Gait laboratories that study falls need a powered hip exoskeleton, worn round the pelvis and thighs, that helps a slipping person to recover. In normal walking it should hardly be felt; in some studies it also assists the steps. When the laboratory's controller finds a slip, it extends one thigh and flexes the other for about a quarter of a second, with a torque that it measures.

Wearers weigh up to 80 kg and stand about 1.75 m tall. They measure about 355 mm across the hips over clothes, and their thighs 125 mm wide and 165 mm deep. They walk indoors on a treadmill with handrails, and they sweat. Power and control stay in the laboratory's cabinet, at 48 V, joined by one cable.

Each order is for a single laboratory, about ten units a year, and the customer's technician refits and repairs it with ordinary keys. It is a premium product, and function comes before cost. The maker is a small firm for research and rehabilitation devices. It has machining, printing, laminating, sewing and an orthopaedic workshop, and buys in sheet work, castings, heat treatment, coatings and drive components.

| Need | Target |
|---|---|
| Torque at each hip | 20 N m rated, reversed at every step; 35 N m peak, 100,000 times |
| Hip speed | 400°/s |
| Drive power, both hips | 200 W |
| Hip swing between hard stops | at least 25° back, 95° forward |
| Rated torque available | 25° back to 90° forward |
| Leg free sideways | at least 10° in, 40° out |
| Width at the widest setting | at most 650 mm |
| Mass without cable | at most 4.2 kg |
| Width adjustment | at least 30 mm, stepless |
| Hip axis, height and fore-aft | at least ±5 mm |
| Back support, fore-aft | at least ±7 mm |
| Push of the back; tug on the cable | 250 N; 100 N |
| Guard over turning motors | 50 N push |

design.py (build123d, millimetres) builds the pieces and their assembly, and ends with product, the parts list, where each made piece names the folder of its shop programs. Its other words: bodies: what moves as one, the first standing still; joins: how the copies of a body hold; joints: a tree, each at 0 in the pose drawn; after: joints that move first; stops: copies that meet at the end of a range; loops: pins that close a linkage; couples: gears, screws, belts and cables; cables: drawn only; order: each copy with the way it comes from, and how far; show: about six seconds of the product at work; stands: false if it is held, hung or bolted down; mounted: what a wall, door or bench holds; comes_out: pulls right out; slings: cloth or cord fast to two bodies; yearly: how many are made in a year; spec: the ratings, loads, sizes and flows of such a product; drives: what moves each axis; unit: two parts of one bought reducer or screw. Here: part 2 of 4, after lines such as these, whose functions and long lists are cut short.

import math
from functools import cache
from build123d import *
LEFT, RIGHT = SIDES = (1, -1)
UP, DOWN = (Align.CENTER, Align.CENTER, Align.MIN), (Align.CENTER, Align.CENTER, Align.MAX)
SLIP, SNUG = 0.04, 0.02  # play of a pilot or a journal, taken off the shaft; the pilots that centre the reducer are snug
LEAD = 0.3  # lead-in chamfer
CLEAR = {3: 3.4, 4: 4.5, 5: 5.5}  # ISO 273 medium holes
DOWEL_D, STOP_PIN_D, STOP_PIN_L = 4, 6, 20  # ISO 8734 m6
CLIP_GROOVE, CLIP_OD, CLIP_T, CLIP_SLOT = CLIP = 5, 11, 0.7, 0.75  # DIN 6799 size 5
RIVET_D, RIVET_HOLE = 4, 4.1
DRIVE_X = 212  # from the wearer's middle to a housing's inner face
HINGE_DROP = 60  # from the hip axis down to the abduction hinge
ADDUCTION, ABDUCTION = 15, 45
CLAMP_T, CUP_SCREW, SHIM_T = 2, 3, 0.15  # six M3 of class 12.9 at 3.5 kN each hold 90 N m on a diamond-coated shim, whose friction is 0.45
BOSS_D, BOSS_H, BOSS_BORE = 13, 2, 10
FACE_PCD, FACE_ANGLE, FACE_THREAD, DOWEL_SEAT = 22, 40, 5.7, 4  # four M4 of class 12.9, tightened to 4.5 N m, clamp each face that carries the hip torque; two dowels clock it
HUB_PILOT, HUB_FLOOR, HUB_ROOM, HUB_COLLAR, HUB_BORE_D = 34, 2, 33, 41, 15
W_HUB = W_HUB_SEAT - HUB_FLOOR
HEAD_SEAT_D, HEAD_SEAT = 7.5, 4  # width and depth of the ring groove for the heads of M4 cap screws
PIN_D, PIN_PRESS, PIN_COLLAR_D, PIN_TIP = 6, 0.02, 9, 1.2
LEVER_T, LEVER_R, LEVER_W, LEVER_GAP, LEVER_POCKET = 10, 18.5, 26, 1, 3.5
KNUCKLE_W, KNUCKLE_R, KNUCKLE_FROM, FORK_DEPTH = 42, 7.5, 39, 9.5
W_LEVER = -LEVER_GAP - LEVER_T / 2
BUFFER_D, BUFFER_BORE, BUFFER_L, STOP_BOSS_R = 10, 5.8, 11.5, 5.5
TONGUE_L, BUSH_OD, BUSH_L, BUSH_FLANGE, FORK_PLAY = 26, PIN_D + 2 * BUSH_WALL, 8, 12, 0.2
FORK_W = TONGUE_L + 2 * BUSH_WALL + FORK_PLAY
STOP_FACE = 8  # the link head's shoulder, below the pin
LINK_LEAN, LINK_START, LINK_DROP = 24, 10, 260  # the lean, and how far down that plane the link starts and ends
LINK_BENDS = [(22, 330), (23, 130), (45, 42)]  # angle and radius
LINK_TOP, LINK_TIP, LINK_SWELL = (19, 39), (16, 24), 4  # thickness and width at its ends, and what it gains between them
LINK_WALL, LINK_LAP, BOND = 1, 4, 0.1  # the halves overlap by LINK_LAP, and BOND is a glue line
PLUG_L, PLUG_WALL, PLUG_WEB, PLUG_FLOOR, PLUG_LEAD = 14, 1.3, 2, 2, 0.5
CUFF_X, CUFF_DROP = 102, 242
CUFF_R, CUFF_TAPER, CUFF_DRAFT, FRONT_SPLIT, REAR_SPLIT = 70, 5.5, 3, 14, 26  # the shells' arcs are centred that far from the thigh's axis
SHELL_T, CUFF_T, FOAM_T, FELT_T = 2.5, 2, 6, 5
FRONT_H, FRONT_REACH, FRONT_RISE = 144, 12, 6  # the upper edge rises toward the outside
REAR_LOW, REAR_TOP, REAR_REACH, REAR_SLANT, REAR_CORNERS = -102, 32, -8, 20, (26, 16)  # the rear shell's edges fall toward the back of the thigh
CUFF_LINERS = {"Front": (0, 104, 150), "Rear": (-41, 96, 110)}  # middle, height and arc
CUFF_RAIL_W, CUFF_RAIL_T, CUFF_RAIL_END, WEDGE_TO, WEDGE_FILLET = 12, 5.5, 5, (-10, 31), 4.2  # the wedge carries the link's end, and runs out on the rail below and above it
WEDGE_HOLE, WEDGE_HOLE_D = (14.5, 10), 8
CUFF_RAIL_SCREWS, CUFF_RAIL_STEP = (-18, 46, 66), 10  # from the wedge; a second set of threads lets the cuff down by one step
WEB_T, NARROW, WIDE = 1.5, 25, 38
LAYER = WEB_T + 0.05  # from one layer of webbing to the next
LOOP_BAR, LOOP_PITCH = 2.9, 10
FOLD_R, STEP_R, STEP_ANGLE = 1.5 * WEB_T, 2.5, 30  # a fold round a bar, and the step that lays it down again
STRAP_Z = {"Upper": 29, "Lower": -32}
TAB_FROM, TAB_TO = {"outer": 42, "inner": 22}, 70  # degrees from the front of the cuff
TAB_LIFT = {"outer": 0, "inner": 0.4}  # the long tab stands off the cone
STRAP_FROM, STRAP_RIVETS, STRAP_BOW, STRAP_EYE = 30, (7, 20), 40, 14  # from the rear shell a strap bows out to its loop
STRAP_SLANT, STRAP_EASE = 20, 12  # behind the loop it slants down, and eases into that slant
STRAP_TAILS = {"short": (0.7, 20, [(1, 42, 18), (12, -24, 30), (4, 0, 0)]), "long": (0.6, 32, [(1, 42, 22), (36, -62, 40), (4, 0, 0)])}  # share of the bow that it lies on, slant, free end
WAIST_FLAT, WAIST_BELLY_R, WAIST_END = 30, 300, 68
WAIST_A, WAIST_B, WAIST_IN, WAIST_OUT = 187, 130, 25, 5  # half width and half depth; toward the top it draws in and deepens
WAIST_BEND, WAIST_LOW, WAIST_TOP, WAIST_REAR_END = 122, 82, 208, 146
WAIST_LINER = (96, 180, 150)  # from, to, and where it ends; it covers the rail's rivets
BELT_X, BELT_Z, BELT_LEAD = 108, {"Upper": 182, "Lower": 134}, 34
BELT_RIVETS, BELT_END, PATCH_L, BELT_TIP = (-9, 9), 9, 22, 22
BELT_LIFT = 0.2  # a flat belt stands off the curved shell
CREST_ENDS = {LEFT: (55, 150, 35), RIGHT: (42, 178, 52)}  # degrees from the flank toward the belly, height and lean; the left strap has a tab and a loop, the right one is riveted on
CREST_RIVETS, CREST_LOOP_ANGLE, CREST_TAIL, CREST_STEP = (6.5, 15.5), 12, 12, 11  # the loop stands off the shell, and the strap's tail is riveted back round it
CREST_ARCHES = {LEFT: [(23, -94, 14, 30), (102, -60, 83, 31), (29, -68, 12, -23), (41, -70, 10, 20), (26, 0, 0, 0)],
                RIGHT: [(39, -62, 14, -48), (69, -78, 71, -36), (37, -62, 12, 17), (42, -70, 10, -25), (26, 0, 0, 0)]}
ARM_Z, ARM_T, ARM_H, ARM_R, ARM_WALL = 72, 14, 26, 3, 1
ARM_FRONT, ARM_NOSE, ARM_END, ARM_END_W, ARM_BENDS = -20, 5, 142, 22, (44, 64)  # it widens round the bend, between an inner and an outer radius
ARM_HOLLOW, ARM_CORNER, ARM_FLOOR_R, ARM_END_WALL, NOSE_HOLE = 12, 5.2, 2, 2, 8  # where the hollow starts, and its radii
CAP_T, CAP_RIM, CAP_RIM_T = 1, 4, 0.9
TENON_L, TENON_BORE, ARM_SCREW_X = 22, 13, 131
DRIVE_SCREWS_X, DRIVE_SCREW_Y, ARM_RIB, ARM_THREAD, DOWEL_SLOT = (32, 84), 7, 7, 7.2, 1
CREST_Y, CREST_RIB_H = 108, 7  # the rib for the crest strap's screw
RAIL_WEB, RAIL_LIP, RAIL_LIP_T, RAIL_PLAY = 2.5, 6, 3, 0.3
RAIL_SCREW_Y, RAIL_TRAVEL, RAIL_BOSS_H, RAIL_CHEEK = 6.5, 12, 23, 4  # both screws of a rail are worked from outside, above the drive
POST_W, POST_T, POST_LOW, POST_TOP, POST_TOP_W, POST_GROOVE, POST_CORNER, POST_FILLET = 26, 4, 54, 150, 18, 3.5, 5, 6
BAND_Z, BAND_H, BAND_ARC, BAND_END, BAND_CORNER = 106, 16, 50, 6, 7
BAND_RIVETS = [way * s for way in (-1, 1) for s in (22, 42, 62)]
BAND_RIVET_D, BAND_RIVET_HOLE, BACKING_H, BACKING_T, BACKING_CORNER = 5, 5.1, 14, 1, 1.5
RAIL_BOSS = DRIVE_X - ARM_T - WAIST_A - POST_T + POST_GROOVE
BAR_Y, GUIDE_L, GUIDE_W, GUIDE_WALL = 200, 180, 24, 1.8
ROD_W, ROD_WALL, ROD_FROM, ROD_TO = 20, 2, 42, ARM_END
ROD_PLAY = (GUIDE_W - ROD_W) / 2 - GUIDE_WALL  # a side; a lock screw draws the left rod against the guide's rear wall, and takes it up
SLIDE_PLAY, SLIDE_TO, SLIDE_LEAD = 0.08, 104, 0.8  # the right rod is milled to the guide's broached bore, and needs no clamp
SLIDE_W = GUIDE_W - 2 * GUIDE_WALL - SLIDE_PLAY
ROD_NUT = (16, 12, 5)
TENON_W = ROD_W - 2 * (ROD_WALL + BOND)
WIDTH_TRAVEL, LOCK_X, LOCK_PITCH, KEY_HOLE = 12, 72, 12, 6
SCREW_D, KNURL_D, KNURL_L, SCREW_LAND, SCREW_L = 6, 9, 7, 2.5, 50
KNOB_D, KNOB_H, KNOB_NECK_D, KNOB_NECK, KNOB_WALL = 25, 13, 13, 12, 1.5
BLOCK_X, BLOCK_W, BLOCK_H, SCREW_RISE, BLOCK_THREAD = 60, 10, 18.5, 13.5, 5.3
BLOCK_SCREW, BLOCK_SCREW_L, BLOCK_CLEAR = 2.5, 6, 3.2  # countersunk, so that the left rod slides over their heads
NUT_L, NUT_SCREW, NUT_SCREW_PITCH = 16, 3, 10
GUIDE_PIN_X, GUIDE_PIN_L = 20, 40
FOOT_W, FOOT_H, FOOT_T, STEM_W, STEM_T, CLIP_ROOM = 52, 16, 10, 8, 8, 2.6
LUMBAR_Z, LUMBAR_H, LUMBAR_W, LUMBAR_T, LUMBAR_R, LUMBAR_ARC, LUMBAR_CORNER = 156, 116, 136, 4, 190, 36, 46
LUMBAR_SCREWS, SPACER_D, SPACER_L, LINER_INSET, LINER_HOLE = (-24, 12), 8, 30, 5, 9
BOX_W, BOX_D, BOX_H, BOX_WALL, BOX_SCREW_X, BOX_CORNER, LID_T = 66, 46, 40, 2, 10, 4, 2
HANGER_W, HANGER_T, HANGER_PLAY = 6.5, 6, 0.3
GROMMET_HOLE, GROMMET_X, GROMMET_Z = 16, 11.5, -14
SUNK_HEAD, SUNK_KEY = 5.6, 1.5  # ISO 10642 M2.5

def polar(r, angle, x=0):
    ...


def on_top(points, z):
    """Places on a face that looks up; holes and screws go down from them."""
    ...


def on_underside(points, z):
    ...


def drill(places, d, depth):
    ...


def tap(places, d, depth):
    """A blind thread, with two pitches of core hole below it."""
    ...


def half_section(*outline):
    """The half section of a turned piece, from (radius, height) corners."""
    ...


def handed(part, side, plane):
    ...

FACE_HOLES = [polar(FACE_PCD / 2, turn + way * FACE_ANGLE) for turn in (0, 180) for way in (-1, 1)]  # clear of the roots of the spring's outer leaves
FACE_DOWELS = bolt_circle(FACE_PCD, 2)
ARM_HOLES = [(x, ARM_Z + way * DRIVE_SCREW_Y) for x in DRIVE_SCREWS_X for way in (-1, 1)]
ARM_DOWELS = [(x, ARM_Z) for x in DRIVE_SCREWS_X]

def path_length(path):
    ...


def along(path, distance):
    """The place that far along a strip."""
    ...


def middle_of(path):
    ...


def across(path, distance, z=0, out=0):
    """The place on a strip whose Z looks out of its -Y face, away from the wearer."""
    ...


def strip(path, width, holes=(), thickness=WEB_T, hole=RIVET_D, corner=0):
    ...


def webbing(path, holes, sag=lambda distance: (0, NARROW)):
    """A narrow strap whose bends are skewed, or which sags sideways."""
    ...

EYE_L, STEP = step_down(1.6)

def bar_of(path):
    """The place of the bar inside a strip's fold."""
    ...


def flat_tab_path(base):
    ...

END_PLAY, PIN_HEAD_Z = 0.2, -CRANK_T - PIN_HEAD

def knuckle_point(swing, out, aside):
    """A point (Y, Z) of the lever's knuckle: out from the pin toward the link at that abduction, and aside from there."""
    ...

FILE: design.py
def knuckle_outline():
    """The lever seen along the hinge pin: a round nose between two lands, on which the link head's shoulder stops."""
    with BuildSketch(Plane.YZ) as outline:
        with BuildLine():
            nose = [knuckle_point(swing, KNUCKLE_R, 0) for swing in (ABDUCTION, 15, -ADDUCTION)]
            ThreePointArc(*nose)
            Polyline(nose[0], knuckle_point(ABDUCTION, STOP_FACE, 3), knuckle_point(ABDUCTION, STOP_FACE, 5.5), (-KNUCKLE_FROM, LEVER_T / 2), (LEVER_R, LEVER_T / 2),
                     (LEVER_R, -LEVER_T / 2), (-KNUCKLE_FROM, -LEVER_T / 2), knuckle_point(-ADDUCTION, STOP_FACE, -6.5), knuckle_point(-ADDUCTION, STOP_FACE, -3), nose[2])
        make_face()
    return outline.sketch


LEVER_SEAT = W_HUB - SHIM_T - W_LEVER
HINGE_MOUTH = Pos(KNUCKLE_W / 2, -HINGE_DROP) * Rot(0, 90, 0)


def make_lever():
    with BuildPart() as lever:
        with BuildSketch() as plan:
            half = [(LEVER_W / 2, 0), (LEVER_W / 2, -KNUCKLE_FROM), (KNUCKLE_W / 2, -KNUCKLE_FROM - 10), (KNUCKLE_W / 2, -HINGE_DROP - STOP_FACE)]
            Polygon(*[(-x, y) for x, y in half], *half[::-1], align=None)
            Circle(LEVER_R)
            fillet(plan.vertices().filter_by_position(Axis.Y, -KNUCKLE_FROM - 11, -1), 6)
            with Locations((0, FORK_DEPTH - HINGE_DROP)):
                RectangleRounded(FORK_W, HINGE_DROP, 3.2, align=(Align.CENTER, Align.MAX), mode=Mode.SUBTRACT)
        extrude(amount=LEVER_T, both=True)
        extrude(knuckle_outline(), amount=KNUCKLE_W, both=True, mode=Mode.INTERSECT)
        for way in (1, -1):
            with BuildSketch(Plane.XY.offset(way * LEVER_T / 2)):
                with Locations((0, -LEVER_R - 10)):
                    RectangleRounded(LEVER_W - 8, 20, 4)
            extrude(amount=-way * LEVER_POCKET, mode=Mode.SUBTRACT)
        drill([Pos(0, 0, LEVER_T / 2)], HUB_PILOT, LEVER_T / 2 - LEVER_SEAT)
        chamfer(lever.edges().filter_by(GeomType.CIRCLE).filter_by(lambda e: e.is_closed).group_by(Axis.Z)[-1], LEAD)
        drill([Pos(0, 0, LEVER_T / 2)], BOSS_D, LEVER_T)
        drill(on_underside([(0, 0)], -LEVER_T / 2), FACE_PCD + HEAD_SEAT_D, HEAD_SEAT)
        drill(on_top(FACE_HOLES, LEVER_SEAT), CLEAR[4], LEVER_T)
        drill(on_top(FACE_DOWELS, LEVER_SEAT), DOWEL_D + SLIP, LEVER_T)
        drill([HINGE_MOUTH], PIN_D, KNUCKLE_W)
    return lever.part


def make_stop_buffer():
    with BuildPart() as buffer:
        Cylinder(BUFFER_D / 2, BUFFER_L, align=UP)
        drill([Pos(0, 0, BUFFER_L)], BUFFER_BORE, BUFFER_L)
    return buffer.part


# ======== Leg: x outward, y to the rear, z up, from the abduction hinge

BUSH_SEATS = [Pos(0, way * TONGUE_L / 2) * Rot(-way * 90, 0, 0) for way in (1, -1)]
LINK_FORM = [(0, *bend) for bend in LINK_BENDS]
LINK_REACH = along(LINK_FORM, path_length(LINK_FORM)).position
LINK_PATH = [(LINK_DROP - LINK_START - LINK_REACH.X, *LINK_BENDS[0]), *LINK_FORM[1:], (DRIVE_X + W_LEVER - CUFF_X - CUFF_RAIL_W / 2 - LINK_REACH.Y, 0, 0)]
LINK_L, LINK_SECTIONS = path_length(LINK_PATH), 48
LINK_MOUTH = Pos(0, 0, -STOP_FACE) * Rot(LINK_LEAN, 0, 0) * Pos(0, 0, -LINK_START)  # Z looks up out of it


def link_place(side):
    """A link's own frame: X runs down it, and it curves toward Y. The right one is the left one turned over."""
    return LINK_MOUTH * Plane((0, 0, 0), x_dir=(0, 0, -1), z_dir=(0, side, 0)).location


def link_section(size, flank=0, crown=0):
    """The link's section, that far under its flat flanks and its round crowns; the thickness lies along X."""
    with BuildSketch() as cut:
        SlotOverall(size[1] - 2 * crown, size[0] - 2 * flank, rotation=90)
    return cut.sketch


def link_station(distance):
    return along(LINK_PATH, distance) * Plane.YZ.location


@cache
def link_form(flank, crown):
    """The link's solid, that far under its outside; both ends run straight, for the plugs."""
    sections = []
    for share in [k / LINK_SECTIONS for k in range(LINK_SECTIONS + 1)]:
        ease, swell = (1 - math.cos(math.pi * share)) / 2, LINK_SWELL * math.sin(math.pi * share) ** 2
        size = [top + (tip - top) * ease ** power + swell for top, tip, power in zip(LINK_TOP, LINK_TIP, (1, 2))]
        sections.append(link_station(PLUG_L + (LINK_L - 2 * PLUG_L) * share) * link_section(size, flank, crown))
    with BuildPart() as form:
        loft(sections)
        extrude(sections[0], amount=PLUG_L, dir=(-1, 0, 0))
        extrude(sections[-1], amount=PLUG_L, dir=(0, 1, 0))
    return form.part


PLAIN_HOLLOW, LAP_OUTSIDE, LAPPED_HOLLOW = (LINK_WALL, LINK_WALL), (LINK_WALL + BOND, LINK_WALL + BOND), (2 * LINK_WALL, LINK_WALL)
PLUG_INSET = [inset + BOND for inset in LAPPED_HOLLOW]


# At the drive's peak their walls see 40 MPa, and the glue in their lap 4.
def make_plain_link_half():
    with BuildPart() as half:
        add(link_form(0, 0))
        add(link_form(*PLAIN_HOLLOW), mode=Mode.SUBTRACT)
        split(bisect_by=Plane.XY, keep=Keep.BOTTOM)
    return half.part


def make_lapped_link_half():
    with BuildPart() as half:
        add(link_form(*LAP_OUTSIDE))
        split(bisect_by=Plane.XY.offset(-LINK_LAP))
        split(link_form(0, 0), bisect_by=Plane.XY, mode=Mode.ADD)
        add(link_form(*LAPPED_HOLLOW), mode=Mode.SUBTRACT)
    return half.part


def plug_hollow(size):
    return link_section(size, *[inset + PLUG_WALL for inset in PLUG_INSET])


def link_plug(size):
    """The end of a fitting that is bonded into the link; it hangs from z = 0."""
    with BuildPart() as plug:
        extrude(link_section(size, *PLUG_INSET), amount=-PLUG_L)
        chamfer(plug.edges().group_by(Axis.Z)[0], PLUG_LEAD)
    return plug.part


def head_pockets():
    """Two pockets in the head's plug, each as deep as the shoulder lets it be: the sketch and its floor, above the link's mouth."""
    size, pockets = plug_hollow(LINK_TOP).bounding_box(), []
    for start, end in ((size.min.Y, -PLUG_WEB / 2), (PLUG_WEB / 2, size.max.Y)):
        with BuildSketch() as pocket:
            with Locations((0, (start + end) / 2)):
                SlotOverall(end - start, size.size.X, rotation=90)
        pockets.append((pocket.sketch, LINK_START - PLUG_FLOOR - end * math.tan(math.radians(LINK_LEAN))))
    return pockets


def make_link_head():
    with BuildPart() as head:
        extrude(LINK_MOUTH * link_section(LINK_TOP), amount=2 * LINK_START)
        split(bisect_by=Plane.XY.offset(-STOP_FACE), keep=Keep.BOTTOM)
        with BuildSketch(Plane.XZ):
            Circle(KNUCKLE_R)
            Rectangle(2 * KNUCKLE_R, STOP_FACE, align=(Align.CENTER, Align.MAX))
        extrude(amount=TONGUE_L / 2, both=True)
        add(LINK_MOUTH * link_plug(LINK_TOP))
        for pocket, floor in head_pockets():
            extrude(LINK_MOUTH * Pos(0, 0, floor) * pocket, amount=-floor - PLUG_L, mode=Mode.SUBTRACT)
        drill(BUSH_SEATS[:1], BUSH_OD, TONGUE_L)
        chamfer(head.edges().filter_by(GeomType.CIRCLE).filter_by(lambda e: abs(e.radius - BUSH_OD / 2) < 0.01), LEAD)
    return head.part


def cuff_radius(z):
    return CUFF_R + z * math.tan(math.radians(CUFF_TAPER))


LINK_END = Pos(DRIVE_X + W_LEVER - CUFF_X, 0, CUFF_DROP - HINGE_DROP) * link_place(LEFT) * link_station(LINK_L)  # from the left cuff's middle
# On the back of the rear shell, level with the link's end: X across, Y up the shell, Z away from it
CUFF_BACK = Pos(0, REAR_SPLIT + cuff_radius(LINK_END.position.Z), LINK_END.position.Z) * Rot(90 - CUFF_TAPER, 0, 0) * Rot(0, 180, 0)
RAIL_PLUG = CUFF_BACK.inverse() * LINK_END  # Z looks into the wedge
WEDGE_DRILL = Pos(-CUFF_RAIL_W / 2, *WEDGE_HOLE) * Rot(0, -90, 0)
CUFF_SCREWS = [(0, y) for y in CUFF_RAIL_SCREWS]
CUFF_RAIL_HOLES = [(0, y - step) for y in CUFF_RAIL_SCREWS for step in (0, CUFF_RAIL_STEP)]


def cuff_rail_side():
    """The rail seen along X: a spine, and a wedge that rises to the link's end."""
    low, high = CUFF_RAIL_HOLES[1][1] - CUFF_RAIL_END, CUFF_RAIL_SCREWS[-1] + CUFF_RAIL_END
    with BuildSketch(Plane.YZ) as side:
        add(Plane.YZ.location.inverse() * Pos(CUFF_RAIL_W / 2, 0) * RAIL_PLUG * link_section(LINK_TIP))
        with BuildLine(mode=Mode.PRIVATE) as foot:
            Line((WEDGE_TO[0], CUFF_RAIL_T), (WEDGE_TO[1], CUFF_RAIL_T))
        make_hull([*side.edges(), *foot.edges()])
        with Locations((low, 0)):
            RectangleRounded(high - low, CUFF_RAIL_T, 1, align=Align.MIN)
        fillet(side.vertices().filter_by(lambda corner: corner.Y > CUFF_RAIL_T - 0.01 and min(abs(corner.X - y) for y in WEDGE_TO) < 0.01), WEDGE_FILLET)
    return side.sketch


@cache
def cuff_rail():
    with BuildPart() as rail:
        extrude(cuff_rail_side(), amount=CUFF_RAIL_W / 2, both=True)
        add(RAIL_PLUG * link_plug(LINK_TIP))
        extrude(RAIL_PLUG * plug_hollow(LINK_TIP), amount=PLUG_L, both=True, mode=Mode.SUBTRACT)
        drill([WEDGE_DRILL], WEDGE_HOLE_D, CUFF_RAIL_W)
        drill(on_top(CUFF_RAIL_HOLES, CUFF_RAIL_T), 5, CUFF_RAIL_T)
    return rail.part


def make_left_cuff_rail():
    return cuff_rail()


def make_right_cuff_rail():
    return mirror(cuff_rail(), Plane.YZ)


def thigh_form(inset, low, high, reach):
    """The solid that a thigh shell wraps: a cone about Z that looks toward -Y, with drafted flanks that run back to y = reach."""
    sections = []
    for z in (low, high):
        r = cuff_radius(z) - inset
        x, y = polar(r, -CUFF_DRAFT)
        end = x + (reach - y) * math.tan(math.radians(CUFF_DRAFT))
        with BuildSketch(Plane.XY.offset(z)) as cut:
            with BuildLine():
                ThreePointArc((-x, y), (0, -r), (x, y))
                Polyline((x, y), (end, reach), (-end, reach), (-x, y))
            make_face()
        sections.append(cut.sketch)
    with BuildPart() as form:
        loft(sections, ruled=True)
    return form.part


def strap_plane(level, flank):
    """The plane of a thigh strap on one flank of a cuff: X out of the cone, Y to the rear."""
    z = STRAP_Z[level]
    tilt = Rot(0, CUFF_TAPER if flank > 0 else 180 - CUFF_TAPER, 0)
    return Pos(flank * cuff_radius(z), 0, z) * tilt * Pos(-cuff_radius(z), 0)


def strap_radius(level):
    return cuff_radius(STRAP_Z[level]) + WEB_T / 2


def tab_start(level, flank):
    return Pos(0, -FRONT_SPLIT) * Rot(0, 0, TAB_FROM[flank]) * Pos(-2, -strap_radius(level) - TAB_LIFT[flank])


def tab_path(level, flank):
    r, arc = strap_radius(level), TAB_TO - TAB_FROM[flank]
    return [(2, arc, r), (EYE_L + 1.6, -180, FOLD_R), *STEP, (1.6, -arc, r + LAYER), (2, 0, 0)]


STRAP_FALL = 31  # from a loop down to the strap's rivets, where the cone is that much narrower
STRAP_NARROWS = STRAP_FALL * math.tan(math.radians(CUFF_TAPER))


def strap_start(level):
    return Rot(180, 0, 0) * Pos(STRAP_NARROWS, -REAR_SPLIT) * Rot(0, 0, STRAP_FROM) * Pos(0, STRAP_NARROWS - strap_radius(level))


def strap_path(level, tail="short"):
    """Round the rear shell, out in a bow to the loop, through it, back onto itself, and off in a free tail."""
    r, (share, _, free) = strap_radius(level) - STRAP_NARROWS, STRAP_TAILS[tail]
    bow = tab_start(level, "outer") * bar_of(tab_path(level, "outer")) * Pos(LOOP_PITCH + STRAP_EYE, STRAP_BOW + FOLD_R)
    apart = (strap_start(level).inverse() * bow).position - Vector(2, r)
    arc = math.degrees(math.atan2(apart.Y, apart.X) + math.asin((r - STRAP_BOW) / apart.length))
    turn = 180 - TAB_TO - STRAP_FROM - arc
    return [(2, arc, r), (math.sqrt(apart.length ** 2 - (r - STRAP_BOW) ** 2), turn, STRAP_BOW), (STRAP_EYE, -180, FOLD_R), *STEP,
            (STRAP_EYE - EYE_L, -share * turn, STRAP_BOW + LAYER), *free]


def strap_sag(level, tail="short"):
    """Gives, for a distance along a strap, how far its middle has fallen and how high it stands."""
    path = strap_path(level, tail)
    eye_from, eye_to = path_length(path[:2]), path_length(path[:5]) + path[5][0]

    def sag(distance):
        run, slope = max(eye_from - distance, distance - eye_to, 0), math.tan(math.radians(STRAP_SLANT if distance < eye_to else STRAP_TAILS[tail][1]))
        return slope * (math.hypot(run, STRAP_EASE) - STRAP_EASE), NARROW * math.hypot(1, slope * run / math.hypot(run, STRAP_EASE))

    return sag


def strap_holes(level, way=1):
    return [(s, way * strap_sag(level)(s)[0]) for s in STRAP_RIVETS]


def on_cone(shell, at):
    """The place on a thigh shell's outside that lies under a place of its strap, in the shell's frame; Z is square to the cone."""
    x, y, z = (shell.inverse() * at).position
    return Rot(0, 0, math.degrees(math.atan2(x, -y))) * Pos(0, -cuff_radius(z), z) * Rot(90 + CUFF_TAPER, 0, 0)


def flanks(side):
    return {"outer": side, "inner": -side}


def front_rivets(side):
    return [on_cone(FRONT_SHELL, strap_plane(level, way) * tab_start(level, flank) * across(tab_path(level, flank), s, out=-WEB_T / 2))
            for level in STRAP_Z for flank, way in flanks(side).items() for s in STRAP_RIVETS]


def rear_rivets(side):
    return [on_cone(REAR_SHELL, strap_plane(level, way) * strap_start(level) * across(strap_path(level), *spot, out=-WEB_T / 2))
            for level in STRAP_Z for way in flanks(side).values() for spot in strap_holes(level, way)]


FRONT_SHELL, REAR_SHELL = Pos(0, -FRONT_SPLIT), Pos(0, REAR_SPLIT) * Rot(0, 0, 180)
FRONT_HOLES, REAR_HOLES = [[at * Pos(0, 0, 1) for at in rivets(LEFT)] for rivets in (front_rivets, rear_rivets)]
REAR_SCREW_HOLES = [REAR_SHELL.inverse() * CUFF_BACK * at for at in on_top(CUFF_SCREWS, 1)]


FRONT_LIFT = cuff_radius(FRONT_H / 2) * math.tan(math.radians(FRONT_RISE))
FRONT_CORNERS = {flank: [(-FRONT_H / 2 - 0.5, 18), (FRONT_H / 2 + flank * FRONT_LIFT + 1, radius)] for flank, radius in ((1, 6), (-1, 18))}  # height, radius


def front_corners(flank):
    """What is cut from a flank's corners, seen along x."""
    (low, low_r), (high, high_r) = FRONT_CORNERS[flank]
    with BuildSketch(Plane.YZ, mode=Mode.PRIVATE) as side:
        with Locations((FRONT_REACH + 0.5, low)):
            Rectangle(CUFF_R, high - low, align=(Align.MAX, Align.MIN))
        fillet(side.vertices().group_by(Axis.X)[-1].sort_by(Axis.Y)[0], low_r)
        fillet(side.vertices().group_by(Axis.X)[-1].sort_by(Axis.Y)[-1], high_r)
    with BuildSketch(Plane.YZ) as waste:
        with Locations((FRONT_REACH, 0)):
            Rectangle(CUFF_R, 2 * FRONT_H)
        add(side.sketch_local, mode=Mode.SUBTRACT)
    return waste.sketch


def front_blank():
    with BuildPart() as shell:
        add(thigh_form(0, -FRONT_H / 2, FRONT_H, FRONT_REACH))
        add(thigh_form(CUFF_T, -FRONT_H, FRONT_H + 1, FRONT_REACH + 1), mode=Mode.SUBTRACT)
        split(bisect_by=Plane(Pos(0, 0, FRONT_H / 2) * Rot(0, -FRONT_RISE, 0)), keep=Keep.BOTTOM)
    return shell.part


@cache
def front_shell():
    with BuildPart() as shell:
        add(front_blank())
        for flank in FRONT_CORNERS:
            extrude(front_corners(flank), amount=2 * CUFF_R, dir=(flank, 0, 0), mode=Mode.SUBTRACT)
        drill(FRONT_HOLES, RIVET_HOLE, 2 * SHELL_T)
    return shell.part


def make_left_front_shell():
    return front_shell()


def make_right_front_shell():
    return mirror(front_shell(), Plane.YZ)

def rear_side():
    """The rear shell seen along x."""
    slope, back = math.tan(math.radians(REAR_SLANT)), -cuff_radius(REAR_LOW)
    with BuildSketch(Plane.YZ) as side:
        Polygon(*[(y, REAR_LOW + (y - back) * slope) for y in (-2 * CUFF_R, REAR_REACH)], *[(y, REAR_TOP + (y - REAR_REACH) * slope) for y in (REAR_REACH, -2 * CUFF_R)], align=None)
        for k, radius in zip((0, -1), REAR_CORNERS):
            fillet(side.vertices().group_by(Axis.X)[-1].sort_by(Axis.Y)[k], radius)
    return side.sketch


def make_rear_shell():
    with BuildPart() as shell:
        add(thigh_form(0, REAR_LOW - 5, REAR_TOP + 5, FRONT_REACH))
        add(thigh_form(CUFF_T, REAR_LOW - 6, REAR_TOP + 6, FRONT_REACH + 1), mode=Mode.SUBTRACT)
        extrude(rear_side(), amount=2 * CUFF_R, both=True, mode=Mode.INTERSECT)
        drill(REAR_HOLES, RIVET_HOLE, 2 * SHELL_T)
        drill(REAR_SCREW_HOLES, CLEAR[5], 2 * SHELL_T)
    return shell.part


def liner_radius(z):
    return cuff_radius(z) - CUFF_T - FOAM_T / 2 / math.cos(math.radians(CUFF_TAPER))


def cuff_liner(z, height, arc):
    with BuildPart() as liner:
        with BuildSketch(Plane.XZ.rotated((0, 0, -90 - arc / 2))):
            with Locations((liner_radius(z), z)):
                Rectangle(FOAM_T, height, rotation=-CUFF_TAPER)
        revolve(axis=Axis.Z, revolution_arc=arc)
    return liner.part


def make_front_liner():
    return cuff_liner(*CUFF_LINERS["Front"])


def make_rear_liner():
    return cuff_liner(*CUFF_LINERS["Rear"])


STRAP_HOLES = [(s, 0) for s in STRAP_RIVETS]


def make_upper_outer_tab():
    return strip(tab_path("Upper", "outer"), NARROW, STRAP_HOLES)


def make_upper_inner_tab():
    return strip(tab_path("Upper", "inner"), NARROW, STRAP_HOLES)


def make_lower_outer_tab():
    return strip(tab_path("Lower", "outer"), NARROW, STRAP_HOLES)


def make_lower_inner_tab():
    return strip(tab_path("Lower", "inner"), NARROW, STRAP_HOLES)


@cache
def thigh_strap(level, tail, side):
    """For the left or the right flank of a cuff."""
    return handed(webbing(strap_path(level, tail), strap_holes(level), strap_sag(level, tail)), side, Plane.XY)


def make_left_outer_strap():
    return thigh_strap("Upper", "long", LEFT)


def make_right_outer_strap():
    return thigh_strap("Upper", "long", RIGHT)


def make_left_inner_strap():
    return thigh_strap("Upper", "short", RIGHT)


def make_right_inner_strap():
    return thigh_strap("Upper", "short", LEFT)


def make_left_lower_strap():  # on the left flank of each cuff
    return thigh_strap("Lower", "short", LEFT)


def make_right_lower_strap():
    return thigh_strap("Lower", "short", RIGHT)


# ======== Trunk: the wearer's axes, from the middle of the hip axis

def waist_oval(z, inset=0):
    """A quarter of the waist at height z, that far under the shell's outside: half width, half depth beyond the side flat, and radius of the flank."""
    rise, belly = WAIST_TOP + 4 - WAIST_BEND, WAIST_BELLY_R - inset
    turn = math.pi * min(max((z - WAIST_BEND) / rise, 0), 1)
    share, rate = (1 - math.cos(turn)) / 2, math.pi * math.sin(turn) / (2 * rise)
    a = WAIST_A - WAIST_IN * share - inset * math.hypot(1, WAIST_IN * rate)
    b = WAIST_B + WAIST_OUT * share ** 3 - WAIST_FLAT / 2 - inset * math.hypot(1, 3 * WAIST_OUT * share ** 2 * rate)
    return a, b, (a * a + b * b - 2 * belly * b) / (2 * (a - belly))


def waist_point(x, z):
    a, b, r = waist_oval(z)
    on_belly = x < WAIST_BELLY_R * (a - r) / (WAIST_BELLY_R - r)
    y = b - WAIST_BELLY_R + math.sqrt(WAIST_BELLY_R ** 2 - x * x) if on_belly else math.sqrt(r * r - (x - a + r) ** 2)
    return Vector(x, -WAIST_FLAT / 2 - y, z)


def flank_point(angle, z):
    a, _, r = waist_oval(z)
    return Vector(*polar(r, -angle, a - r), z) - (0, WAIST_FLAT / 2, 0)


def on_waist(side, angle, z, lean):
    """A place on a waist shell, that far round from its flank: Y into the shell, X up it, leaning that far toward the rear."""
    point = flank_point(angle, z)
    flank = (flank_point(angle - 0.01, z) - point).normalized()
    inward = (flank_point(angle, z + 0.01) - point).cross(flank).normalized()
    way = flank.cross(inward) * math.cos(math.radians(lean)) + flank * math.sin(math.radians(lean))
    point, way, inward = [Vector(side * v.X, v.Y, v.Z) for v in (point, way, inward)]
    return Plane(point, x_dir=way, z_dir=way.cross(inward)).location


@cache
def waist_form(inset, low=WAIST_LOW - 6, high=WAIST_TOP + 6):
    """The left half of the trunk, that far under the shell's outside."""
    sections = []
    for k in range(19):
        z = low + (high - low) * k / 18
        (a, b, r), belly_r = waist_oval(z, inset), WAIST_BELLY_R - inset
        meet = math.degrees(math.acos((a - r) / (belly_r - r)))
        belly = [Vector(polar(belly_r, angle)) + (0, b - belly_r) for angle in (90, 45 + meet / 2, meet)]
        flank = [Vector(polar(r, angle, a - r)) for angle in (meet, meet / 2, 0)]
        with BuildSketch(Plane.XY.offset(z)) as cut:
            with BuildLine():
                for way in (1, -1):
                    for arc in (belly, flank):
                        ThreePointArc(*[(p.X, way * (WAIST_FLAT / 2 + p.Y)) for p in arc])
                for p in (belly[0], flank[-1]):
                    Line(*[(p.X, way * (WAIST_FLAT / 2 + p.Y)) for way in (1, -1)])
            make_face()
        sections.append(cut.sketch)
    with BuildPart() as form:
        loft(sections)
    return form.part


def waist_core():
    return waist_form(SHELL_T, WAIST_LOW - 8, WAIST_TOP + 8)


BAND_R = waist_oval(BAND_Z)[2] + POST_T / 2
BACKING_R = BAND_R - (POST_T + BACKING_T) / 2 - SHELL_T


def band_path(radius, arc, end):
    return [(end, math.degrees(arc / radius), radius), (WAIST_FLAT, math.degrees(arc / radius), radius), (end, 0, 0)]


BAND_PATH, BACKING_PATH = band_path(BAND_R, BAND_ARC, BAND_END), band_path(BACKING_R, BAND_ARC + 2, 2)
BAND_HOLES = [middle_of(BAND_PATH).inverse() * across(BAND_PATH, path_length(BAND_PATH) / 2 + s) for s in BAND_RIVETS]
BACKING_HOLES = [(path_length(BACKING_PATH) / 2 + math.copysign(WAIST_FLAT / 2 + (abs(s) - WAIST_FLAT / 2) * BACKING_R / BAND_R, s), 0) for s in BAND_RIVETS]


def shell_rail_place(side):
    return Pos(side * (WAIST_A + POST_T / 2), 0, BAND_Z) * Rot(0, 0, side * 90)


def belt_place(side, level):
    """On the shell between a belt's rivets; X runs toward the belly."""
    point = waist_point(BELT_X, BELT_Z[level])
    way = waist_point(BELT_X - 0.01, BELT_Z[level]) - point
    return Plane((side * point.X, point.Y, point.Z), x_dir=(side * way.X, way.Y, 0), z_dir=(0, 0, -side)).location


def crest_place(side):
    return on_waist(side, *CREST_ENDS[side])


BELT_HOLES = [(BELT_END, z) for z in BELT_RIVETS]
CREST_TAB = sum(CREST_RIVETS)


def belt_rivets(side):
    places = []
    for level, z in BELT_Z.items():
        for above in BELT_RIVETS:
            depth = (belt_place(LEFT, level).inverse() * Pos(waist_point(BELT_X, z + above))).position.Y
            places.append(belt_place(side, level) * Pos(0, depth, -side * above) * Rot(90, 0, 0))
    return places


def crest_rivets(side):
    places = []
    for s in CREST_RIVETS:
        x, y, z = (crest_place(side) * Pos(s - CREST_TAB / 2, 0)).position
        a, _, r = waist_oval(z)
        places.append(on_waist(side, math.degrees(math.atan2(-y - WAIST_FLAT / 2, side * x - a + r)), z, 0) * Rot(90, 0, 0))
    return places


def waist_holes(side):
    return [at * Pos(0, 0, 1) for at in belt_rivets(side) + crest_rivets(side)]


WAIST_BAND_HOLES = [shell_rail_place(LEFT) * at for at in BAND_HOLES]


WAIST_FLANK = [(WAIST_A - 6, WAIST_LOW), (WAIST_A + 9, WAIST_LOW), (WAIST_A + 9, WAIST_TOP - 10)]
# The shell seen from the front and from the rear, and the radius of its free corners
WAIST_OUTLINES = {-1: ([(WAIST_END, WAIST_LOW + 20), (135, WAIST_LOW + 17), *WAIST_FLANK, (155, WAIST_TOP - 10), (125, WAIST_TOP), (WAIST_END, WAIST_TOP)], 16),
                  1: ([(WAIST_REAR_END, WAIST_LOW + 15), *WAIST_FLANK, (WAIST_REAR_END, WAIST_TOP - 10)], 12)}


def waist_trim(way):
    """What is cut from the shell's front or rear, seen along y."""
    corners, radius = WAIST_OUTLINES[way]
    with BuildSketch(Plane.XZ) as waste:
        Polygon(*corners, align=None)
        fillet(waste.vertices().filter_by_position(Axis.X, corners[0][0] + 1, WAIST_A), 40)
        fillet(waste.vertices().group_by(Axis.X)[0], radius)
    with BuildSketch(Plane.XZ) as around:
        Rectangle(3 * WAIST_A, 3 * WAIST_TOP)
        add(waste.sketch_local, mode=Mode.SUBTRACT)
    return around.sketch


@cache
def waist_blank():
    with BuildPart() as shell:
        add(waist_form(0))
        add(waist_core(), mode=Mode.SUBTRACT)
        for way in WAIST_OUTLINES:
            extrude(waist_trim(way), amount=2 * WAIST_B, dir=(0, way, 0), mode=Mode.SUBTRACT)
        drill(WAIST_BAND_HOLES, BAND_RIVET_HOLE, 2 * SHELL_T)
    return shell.part


def waist_shell(side):
    with BuildPart() as shell:
        add(waist_blank())
        if side == RIGHT:
            mirror(about=Plane.YZ, mode=Mode.REPLACE)
        drill(waist_holes(side), RIVET_HOLE, 2 * SHELL_T)
    return shell.part


def make_left_waist_shell():
    return waist_shell(LEFT)


def make_right_waist_shell():
    return waist_shell(RIGHT)


def make_waist_liner():
    low, high, end = WAIST_LINER
    with BuildPart() as liner:
        add(waist_core())
        add(waist_form(SHELL_T + FELT_T), mode=Mode.SUBTRACT)
        with Locations((end, 0, low)):
            Box(WAIST_A, 4 * WAIST_B, high - low, align=(Align.MIN, Align.CENTER, Align.MIN), mode=Mode.INTERSECT)
    return liner.part


POST_HOLES = [Pos(0, -POST_T / 2, ARM_Z - BAND_Z + k * RAIL_SCREW_Y) * Rot(90, 0, 0) for k in range(-2, 3)]  # each pair of next but one takes the screws
POST_WINDOW = (POST_TOP - BAND_Z + BAND_H / 2) / 2, 9, 24  # middle above the band's, width and height


def post_outline():
    """The upright with its blends into the band."""
    with BuildSketch(Plane.XZ) as post:
        RectangleRounded(POST_W, BAND_Z - POST_LOW, POST_CORNER, align=(Align.CENTER, Align.MAX))
        RectangleRounded(POST_TOP_W, POST_TOP - BAND_Z, POST_CORNER, align=(Align.CENTER, Align.MIN))
        Rectangle(POST_W + 3 * POST_FILLET, BAND_H)
        fillet(post.vertices().filter_by(lambda v: abs(v.X) < POST_W / 2 + 1 and abs(abs(v.Y) - BAND_H / 2) < 0.01), POST_FILLET)
        with Locations((0, POST_WINDOW[0])):
            SlotOverall(POST_WINDOW[2], POST_WINDOW[1], rotation=90, mode=Mode.SUBTRACT)
    return post.sketch


def make_shell_rail():  # the upright's row of threads sets the hip axis's height; the band leads the drive's torque into the shell
    with BuildPart() as rail:
        add(middle_of(BAND_PATH).inverse() * strip(BAND_PATH, 2 * (BAND_Z - POST_LOW), thickness=POST_T))
        extrude(post_outline(), amount=2 * POST_T, both=True, mode=Mode.INTERSECT)
        add(middle_of(BAND_PATH).inverse() * strip(BAND_PATH, BAND_H, thickness=POST_T, corner=BAND_CORNER))
        drill([at * Pos(0, 0, POST_T) for at in BAND_HOLES], BAND_RIVET_HOLE, 2 * POST_T)
        drill(POST_HOLES, 5, POST_T)
    return rail.part


def make_backing_strip():  # inside the shell, under the rivets' heads
    return strip(BACKING_PATH, BACKING_H, BACKING_HOLES, BACKING_T, BAND_RIVET_HOLE, BACKING_CORNER)


def belt_bend(level):
    """Angle and radius of a belt over the belly."""
    way = belt_place(LEFT, level).x_axis.direction
    return 2 * math.degrees(math.asin(-way.Y)), (BELT_X + BELT_LEAD * way.X) / -way.Y + BELT_LIFT + WEB_T / 2


BELT_TAB = BELT_END + 6
BELT_REACH = BELT_LEAD - (BELT_TAB - BELT_END) - EYE_L  # from the bend's end to the tab's bar
TONGUE_SHARE, UPPER_SHARE = 0.5, 0.8


def lower_belt_path():
    angle, r = belt_bend("Lower")
    span = BELT_REACH - LOOP_PITCH
    return [(BELT_END + BELT_LEAD, angle, r), (span, -180, FOLD_R), *STEP, (span - EYE_L, -angle, r + LAYER), (10, 8, 10), (BELT_LEAD - 13, 0, 0)]


def upper_belt_path():
    angle, r = belt_bend("Upper")
    return [(BELT_END + BELT_LEAD, UPPER_SHARE * angle, r), (2, 0, 0)]


def tongue_path():
    angle, r = belt_bend("Upper")
    span = BELT_REACH - math.sqrt(LOOP_PITCH ** 2 - LAYER ** 2)
    return [(2, TONGUE_SHARE * angle, r + LAYER), (span, -180, FOLD_R), *STEP, (span - EYE_L, -TONGUE_SHARE * angle, r + 2 * LAYER), (2, 0, 0)]


def belt_corner(way):
    return [(0, way * 2), (1, way * 2), (1, way * WIDE / 2), (-BELT_TIP, way * WIDE / 2)][::way]


def make_lower_belt():  # hook-and-loop webbing with a pointed tail
    path = lower_belt_path()
    with BuildPart() as belt:
        add(strip(path, WIDE, BELT_HOLES))
        with BuildSketch(Plane(across(path, path_length(path)))):
            for way in (1, -1):
                Polygon(*belt_corner(way), align=None)
        extrude(amount=WEB_T / 2 + 0.1, both=True, mode=Mode.SUBTRACT)
    return belt.part


def make_upper_belt():
    return strip(upper_belt_path(), WIDE, BELT_HOLES)


def make_belt_tongue():  # hook tape, sewn to the upper belt
    return strip(tongue_path(), WIDE)


PATCH_HOLES, CREST_TAB_HOLES = [(0, z) for z in BELT_RIVETS], [(s, 0) for s in CREST_RIVETS]


def make_belt_tab():
    return strip(flat_tab_path(BELT_TAB), WIDE, BELT_HOLES)


def make_crest_tab():
    return strip(flat_tab_path(CREST_TAB), NARROW, CREST_TAB_HOLES)


def make_belt_patch():
    with BuildPart() as patch:
        with BuildSketch():
            RectangleRounded(PATCH_L, WIDE, 2)
        extrude(amount=WEB_T)
        drill(on_top(PATCH_HOLES, WEB_T), RIVET_D, WEB_T)
    return patch.part


CREST_EYE = (CREST_TAIL / 2, path_length(flat_tab_path(CREST_TAIL)) - CREST_TAIL / 2)  # where the rivet passes through tail and strap


def crest_path(side):
    return [*[(*step, 0) for step in flat_tab_path(CREST_TAIL)[:-1] if side == LEFT], *CREST_ARCHES[side]]


def crest_end(side):
    return crest_place(side) * Pos(-CREST_TAB / 2, -WEB_T / 2)


CREST_TAB_BAR = crest_end(LEFT) * bar_of(flat_tab_path(CREST_TAB))
CREST_STRAP_BAR = CREST_TAB_BAR * Rot(0, 0, -CREST_LOOP_ANGLE) * Pos(LOOP_PITCH, 0)


def crest_start(side):
    return CREST_STRAP_BAR * Rot(0, 180, 0) * bar_of(crest_path(LEFT)).inverse() if side == LEFT else crest_end(RIGHT) * Rot(180, 0, 0)


def crest_anchor(side):
    """On the side arm, under the strap's rear end."""
    return Pos(side * (DRIVE_X - ARM_T / 2), CREST_Y, ARM_Z + ARM_H / 2)


def crest_holes(side):  # the row at the rear end sets the strap's length
    path = crest_path(side)
    back, _, aside = ((crest_start(side) * along(path, path_length(path))).inverse() * crest_anchor(side)).position
    return [*[(s, 0) for s in (CREST_EYE if side == LEFT else CREST_RIVETS)], *[(path_length(path) + back - k * CREST_STEP, aside) for k in (0, 2, 3)]]


def make_left_crest_strap():  # arches from the shell over the crest of the pelvis, and holds up the frame's rear
    return webbing(crest_path(LEFT), crest_holes(LEFT))


def make_right_crest_strap():
    return webbing(crest_path(RIGHT), crest_holes(RIGHT))


def lumbar_path(width, radius):
    wing = width / 2 - LUMBAR_ARC / 2 * radius / LUMBAR_R
    return [(wing, math.degrees(LUMBAR_ARC / LUMBAR_R), radius), (wing, 0, 0)]


LUMBAR_PATH = lumbar_path(LUMBAR_W, LUMBAR_R)
LUMBAR_LINER_PATH = lumbar_path(LUMBAR_W - 2 * LINER_INSET, LUMBAR_R - (LUMBAR_T + FOAM_T) / 2)
LUMBAR_HOLES = [(LUMBAR_W / 2, -y) for y in LUMBAR_SCREWS]
LUMBAR_LINER_HOLES = [(s - LINER_INSET, z) for s, z in LUMBAR_HOLES]


def make_lumbar_shell():
    return strip(LUMBAR_PATH, LUMBAR_H, LUMBAR_HOLES, LUMBAR_T, CLEAR[4], LUMBAR_CORNER)


def make_lumbar_liner():
    return strip(LUMBAR_LINER_PATH, LUMBAR_H - 2 * LINER_INSET, LUMBAR_LINER_HOLES, FOAM_T, LINER_HOLE, LUMBAR_CORNER - LINER_INSET)


# ======== Frame

def drive(side):
    return Plane((side * DRIVE_X, 0, 0), x_dir=(0, 1, 0), z_dir=(side, 0, 0)).location


RAIL_HOLES = [(0, way * RAIL_SCREW_Y) for way in (-1, 1)]
ARM_SLOTS = [(x, ARM_Z + y) for x, y in RAIL_HOLES]
ARM_X, ARM_LOW, ARM_TOP = DRIVE_X - ARM_T / 2, ARM_Z - ARM_H / 2, ARM_Z + ARM_H / 2
ARM_BOLT = Pos(ARM_SCREW_X, BAR_Y, ARM_Z + TENON_W / 2)
NOSE = Pos(ARM_X, ARM_FRONT + ARM_WALL + NOSE_HOLE / 2 + 1, ARM_LOW) * Rot(180, 0, 0)
TENON = Plane((ARM_END - TENON_L, BAR_Y, ARM_Z), x_dir=(0, 1, 0), z_dir=(-1, 0, 0))


def arm_plan(inset, front, end):
    """The left arm seen from above, that far inside its flanks, from y = front round to x = end."""
    with BuildSketch() as plan:
        with BuildLine():
            flanks = [FilletPolyline((x, front), (x, y), (end, y), radius=radius - way * inset)
                      for way, radius in zip((-1, 1), ARM_BENDS) for x, y in [(ARM_X + way * (ARM_T / 2 - inset), BAR_Y + way * (ARM_END_W / 2 - inset))]]
            for share in (0, 1):
                Line(*[flank @ share for flank in flanks])
        make_face()
    return plan.sketch


def arm_cells(ribs, inset=0, front=ARM_HOLLOW):
    """The arm's hollow between the ribs that stand at those y, that far inside its walls."""
    with BuildSketch() as cells:
        add(arm_plan(ARM_WALL, front, ARM_END + ARM_END_WALL))
        for y in ribs:
            with Locations((ARM_X, y)):
                Rectangle(2 * ARM_T, ARM_RIB, mode=Mode.SUBTRACT)
        offset(amount=-ARM_CORNER)
        offset(amount=ARM_CORNER - inset)
    return cells.sketch


ARM_FLOORS = [(DRIVE_SCREWS_X, ARM_TOP - CREST_RIB_H), ((*DRIVE_SCREWS_X, CREST_Y), ARM_TOP - ARM_WALL)]  # the ribs that stand down to each floor


@cache
def side_arm():
    with BuildPart() as arm:
        extrude(Pos(0, 0, ARM_LOW) * arm_plan(0, ARM_FRONT, ARM_END), amount=ARM_H, dir=(0, 0, 1))
        fillet(arm.edges().filter_by(Axis.Z).group_by(Axis.Y)[0], ARM_NOSE)
        fillet(arm.edges().group_by(Axis.Z)[-1].filter_by(lambda edge: edge.center().X > ARM_END + 1), ARM_R)
        with BuildSketch(TENON):  # it is bonded and bolted into the rod
            Rectangle(TENON_W, TENON_W)
        extrude(amount=-TENON_L)
        chamfer(arm.faces().sort_by(Axis.X)[0].edges(), LEAD)
        extrude(Pos(0, 0, ARM_LOW) * arm_cells(()), amount=CAP_T, dir=(0, 0, 1), mode=Mode.SUBTRACT)
        for ribs, floor in ARM_FLOORS:
            hollow = extrude(Pos(0, 0, ARM_LOW) * arm_cells(ribs), amount=floor - ARM_LOW, dir=(0, 0, 1), mode=Mode.PRIVATE)
            for cell in hollow.solids():
                add(cell.fillet(ARM_FLOOR_R, cell.edges().group_by(Axis.Z)[-1]), mode=Mode.SUBTRACT)
        drill([NOSE], NOSE_HOLE, ARM_H - ARM_R)
        drill([TENON.location], TENON_BORE, TENON_L + ARM_END_WALL + ARM_CORNER / 2)
        drill([ARM_BOLT], CLEAR[4], TENON_W)
        drill([crest_anchor(LEFT)], 4, CREST_RIB_H + ARM_FLOOR_R)
        tap([drive(LEFT) * at for at in on_top(ARM_HOLES, 0)], 4, ARM_THREAD)
        with BuildSketch(Plane(drive(LEFT))):  # a hole places the drive, and a slot clocks it
            with Locations(ARM_DOWELS[0]):
                Circle((DOWEL_D + SLIP) / 2)
            with Locations(ARM_DOWELS[1]):
                SlotCenterToCenter(DOWEL_SLOT, DOWEL_D + SLIP)
        extrude(amount=-ARM_THREAD, mode=Mode.SUBTRACT)
        with BuildSketch(Plane(drive(LEFT))):
            with Locations(*ARM_SLOTS):
                SlotCenterToCenter(RAIL_TRAVEL, CLEAR[5])
        extrude(amount=-ARM_T, mode=Mode.SUBTRACT)
    return arm.part


def make_left_side_arm():
    return side_arm()


def make_right_side_arm():
    return mirror(side_arm(), Plane.YZ)


@cache
def arm_cap():  # lies on the arm's ribs, flush with its underside; its rim is bonded to the walls round the bend, and closes the section against torsion
    with BuildPart() as cap:
        extrude(arm_cells((), BOND), amount=CAP_T, dir=(0, 0, 1))
        outer, inner = [arm_cells((), inset, DRIVE_SCREWS_X[1] + ARM_RIB / 2) for inset in (BOND, BOND + CAP_RIM_T)]
        extrude(Pos(0, 0, CAP_T) * (outer - inner), amount=CAP_RIM, dir=(0, 0, 1))
    return cap.part


def make_left_arm_cap():
    return arm_cap()


def make_right_arm_cap():
    return mirror(arm_cap(), Plane.YZ)


RAIL_W, GROOVE_W = ARM_H + RAIL_PLAY + 2 * RAIL_LIP_T, POST_W + RAIL_PLAY
RAIL_L = GROOVE_W + 2 * RAIL_CHEEK


def make_arm_rail():  # a cross slide: its channel runs fore and aft on the side arm, the shell rail stands in its groove, and two screws clamp all three
    with BuildPart() as rail:
        with BuildSketch(Plane.XY.offset(-RAIL_WEB)):
            Rectangle(RAIL_L, RAIL_W)
        extrude(amount=RAIL_WEB + RAIL_LIP)
        Box(RAIL_L, RAIL_BOSS_H, RAIL_BOSS, align=DOWN)
        with Locations((0, 0, -RAIL_BOSS)):
            Box(GROOVE_W, RAIL_W, POST_GROOVE, align=UP, mode=Mode.SUBTRACT)
        Box(RAIL_L, ARM_H + RAIL_PLAY, RAIL_LIP, align=UP, mode=Mode.SUBTRACT)
        with BuildSketch():
            with GridLocations(16.5, 0, 2, 1):
                SlotOverall(19, 7, rotation=90)
        extrude(amount=-RAIL_BOSS, mode=Mode.SUBTRACT)
        drill(on_top(RAIL_HOLES, 0), CLEAR[5], RAIL_BOSS)
    return rail.part


def on_rear(xs, y):
    return [Pos(x, y) * Rot(-90, 0, 0) for x in xs]


NUT_X = GUIDE_L / 2 + WIDTH_TRAVEL
BLOCK_HOLES = [(x, 0) for x in (5, GUIDE_W - 5)]
NUT_HOLES = [((NUT_L + way * NUT_SCREW_PITCH) / 2, 0) for way in (-1, 1)]
GUIDE_BLOCK_HOLES = [(BLOCK_X + x, y) for x, y in BLOCK_HOLES]
BLOCK_SEATS = on_underside(GUIDE_BLOCK_HOLES, GUIDE_W / 2 - GUIDE_WALL)
ROD_NUT_HOLES = [(NUT_X + x, y - ROD_PLAY) for x, y in NUT_HOLES]
ROD_BOLT = on_top([(ARM_SCREW_X, 0)], ROD_W / 2)
BOX_HOLES = [(way * BOX_SCREW_X, 0) for way in (-1, 1)]
LOCK_HOLES, LOCK_HOLE_D, LOCK_SLOT = [(LOCK_X + k * LOCK_PITCH, ROD_PLAY) for k in (-1, 0, 1)], PIN_D + 0.1, 1.6
CLAMP_SLOT = on_rear((LOCK_X - WIDTH_TRAVEL, LOCK_X - (CLEAR[5] - 5) / 2), GUIDE_W / 2)  # for the left rod's lock screw, which meets its outer end at the widest setting
LOCK_SCREW = on_rear([LOCK_X], GUIDE_W / 2)[0]
ROD_CLAMP = on_rear([LOCK_X], ROD_W / 2)[0]
LUMBAR_GUIDES = (-GUIDE_PIN_X, 0, GUIDE_PIN_X)


def square_tube(width, wall):
    with BuildSketch(Plane.YZ) as tube:
        Rectangle(width, width)
        Rectangle(width - 2 * wall, width - 2 * wall, mode=Mode.SUBTRACT)
    return tube.sketch


def make_rear_guide():  # guide and rods are closed tubes, since one hip's torque twists them against the other's
    with BuildPart() as guide:
        extrude(square_tube(GUIDE_W, GUIDE_WALL), amount=GUIDE_L / 2, both=True)
        drill(on_rear(LUMBAR_GUIDES, GUIDE_W / 2), LOCK_HOLE_D, GUIDE_W)
        drill(on_top([(-LOCK_X, 0)], GUIDE_W / 2), LOCK_HOLE_D, GUIDE_W)
        with Locations(*BLOCK_SEATS):  # the screws go in from inside, through the far wall
            CounterSinkHole(BLOCK_CLEAR / 2, SUNK_HEAD / 2, GUIDE_WALL, 90)
        drill(on_underside(GUIDE_BLOCK_HOLES, -GUIDE_W / 2), KEY_HOLE, GUIDE_WALL)
        drill(on_underside(BOX_HOLES, -GUIDE_W / 2), CLEAR[4], GUIDE_WALL)
        drill(on_top(BOX_HOLES, GUIDE_W / 2), KEY_HOLE + 2, GUIDE_WALL)
        with BuildSketch(Plane(CLAMP_SLOT[0])):
            SlotCenterPoint(((CLAMP_SLOT[1].position.X - CLAMP_SLOT[0].position.X) / 2, 0), (0, 0), CLEAR[5])
        extrude(amount=-GUIDE_WALL, mode=Mode.SUBTRACT)
    return guide.part


def make_screw_rod():  # the left rod: the lead screw moves it, and the lock screw clamps it
    with BuildPart() as rod:
        extrude(Pos(ROD_FROM, 0) * square_tube(ROD_W, ROD_WALL), amount=ROD_TO - ROD_FROM)
        drill(ROD_BOLT, CLEAR[4], ROD_W)
        drill(on_top(ROD_NUT_HOLES, ROD_W / 2), CLEAR[NUT_SCREW], ROD_WALL)
        drill(on_underside(ROD_NUT_HOLES, -ROD_W / 2), KEY_HOLE, ROD_WALL)
        drill([ROD_CLAMP], CLEAR[5], ROD_WALL)
    return rod.part


SLIDE = Pos(ROD_FROM, (SLIDE_W - ROD_W) / 2)  # its rear face is flush with the rest of the rod, and lies on the guide's rear wall as the left rod does


def make_pin_rod():  # the right rod: the quick-release pin alone holds it, sets it coarsely, and lets the frame part
    with BuildPart() as rod:
        with Locations(SLIDE):
            Box(SLIDE_TO - ROD_FROM, SLIDE_W, SLIDE_W, align=(Align.MIN, Align.CENTER, Align.CENTER))
        chamfer(rod.faces().sort_by(Axis.X)[0].edges(), SLIDE_LEAD)
        with Locations((SLIDE_TO, 0)):
            Box(ROD_TO - SLIDE_TO, ROD_W, ROD_W, align=(Align.MIN, Align.CENTER, Align.CENTER))
        Box(2 * ROD_TO, ROD_W - 2 * ROD_WALL, ROD_W - 2 * ROD_WALL, mode=Mode.SUBTRACT)
        drill(ROD_BOLT, CLEAR[4], ROD_W)
        with BuildSketch():  # slotted across, so that the pin only holds it lengthwise
            with Locations(*LOCK_HOLES):
                SlotCenterToCenter(LOCK_SLOT, LOCK_HOLE_D, rotation=90)
        extrude(amount=ROD_W, both=True, mode=Mode.SUBTRACT)
    return rod.part


def make_rod_nut():  # bonded inside the left rod, for its lock screw
    with BuildPart() as nut:
        with BuildSketch():
            RectangleRounded(*ROD_NUT[:2], 3)
        extrude(amount=ROD_NUT[2])
        drill([Pos(0, 0, ROD_NUT[2])], 5, ROD_NUT[2])
    return nut.part


SCREW_GROOVE = GUIDE_W + END_PLAY
SCREW_THREAD = GUIDE_W + SCREW_LAND
ADJUSTING_SCREW = [(KNURL_D / 2 - 0.5, -KNURL_L), (KNURL_D / 2, 0.5 - KNURL_L), (KNURL_D / 2, 0), (SCREW_D / 2, 0), (SCREW_D / 2, SCREW_GROOVE),
                   (CLIP_GROOVE / 2, SCREW_GROOVE), (CLIP_GROOVE / 2, SCREW_GROOVE + CLIP_SLOT), (SCREW_D / 2, SCREW_GROOVE + CLIP_SLOT),
                   (SCREW_D / 2, SCREW_L - 0.7), (SCREW_D / 2 - 0.7, SCREW_L)]


def make_adjusting_screw():  # captive, with a knurled head for its knob; one sets the width, one the lumbar pad
    with BuildPart() as screw:
        revolve(half_section((0, -KNURL_L), *ADJUSTING_SCREW, (0, SCREW_L)), Axis.Z)
    return screw.part


def make_knob():  # its neck brings the grip clear of the guide pins and the tether box
    with BuildPart() as knob:
        with BuildSketch(Plane.XY.offset(-KNOB_NECK)):
            Circle(KNOB_D / 2)
            with PolarLocations(KNOB_D / 2 + 1.2, 12):
                Circle(2, mode=Mode.SUBTRACT)
        extrude(amount=-KNOB_H)
        with Locations((0, 0, -KNOB_NECK)):
            Cylinder(KNOB_NECK_D / 2, KNOB_NECK - 0.5, align=UP)
        drill(on_underside([(0, 0)], -KNOB_NECK - KNOB_H), KNOB_D - 3 * KNOB_WALL, KNOB_H - KNOB_WALL)
        drill([Pos()], KNURL_D - 0.1, KNURL_L)
    return knob.part


def screw_block(length, foot, holes, screw, bore):
    with BuildPart() as block:
        with BuildSketch(Plane.XY.offset(foot)):
            RectangleRounded(length, BLOCK_W, 2, align=(Align.MIN, Align.CENTER))
        extrude(amount=BLOCK_H - foot)
        drill([Pos(length, 0, SCREW_RISE) * Rot(0, 90, 0)], bore, length)
        tap(on_underside(holes, foot), screw, BLOCK_THREAD)
    return block.part


def make_screw_block():
    return screw_block(GUIDE_W, 0, BLOCK_HOLES, BLOCK_SCREW, LOCK_HOLE_D)


NUT_FOOT = (ROD_W - GUIDE_W) / 2


def make_lead_nut():
    return screw_block(NUT_L, NUT_FOOT, NUT_HOLES, NUT_SCREW, SCREW_D)


STEM_HOLES = [(0, LUMBAR_Z - ARM_Z + y) for y in LUMBAR_SCREWS]
FOOT_HOLES = [(x, 0) for x in LUMBAR_GUIDES]


def make_lumbar_carriage():  # X across, Y up, Z forward
    with BuildPart() as carriage:
        with BuildSketch() as plan:
            SlotOverall(FOOT_W, FOOT_H)
            with Locations((0, STEM_HOLES[-1][1] / 2)):
                SlotCenterToCenter(STEM_HOLES[-1][1], STEM_W, rotation=90)
            fillet(plan.vertices().filter_by(lambda v: abs(abs(v.X) - STEM_W / 2) + abs(v.Y - FOOT_H / 2) < 0.01), 6)
        extrude(amount=FOOT_T)
        with Locations((0, FOOT_H, 0)):
            Box(FOOT_W, LUMBAR_Z, FOOT_T - STEM_T, align=(Align.CENTER, Align.MIN, Align.MIN), mode=Mode.SUBTRACT)
        drill(on_top(FOOT_HOLES[::2], FOOT_T), PIN_D, FOOT_T)
        drill(on_top(FOOT_HOLES[1:2], FOOT_T), SCREW_D, FOOT_T)
        drill(on_underside(FOOT_HOLES[1:2], 0), CLIP_OD + 1, CLIP_ROOM)
        drill(on_top(STEM_HOLES, FOOT_T), 4, FOOT_T)
    return carriage.part

LID_HOLES = [(x * (BOX_W / 2 - BOX_CORNER), y * (BOX_D / 2 - BOX_CORNER)) for x in (-1, 1) for y in (-1, 1)]
HANGER_EYE = GUIDE_W + HANGER_PLAY
GROMMETS = [Pos(0, 0, GROMMET_Z) * at for at in on_rear((GROMMET_X, -GROMMET_X), BOX_D / 2)]
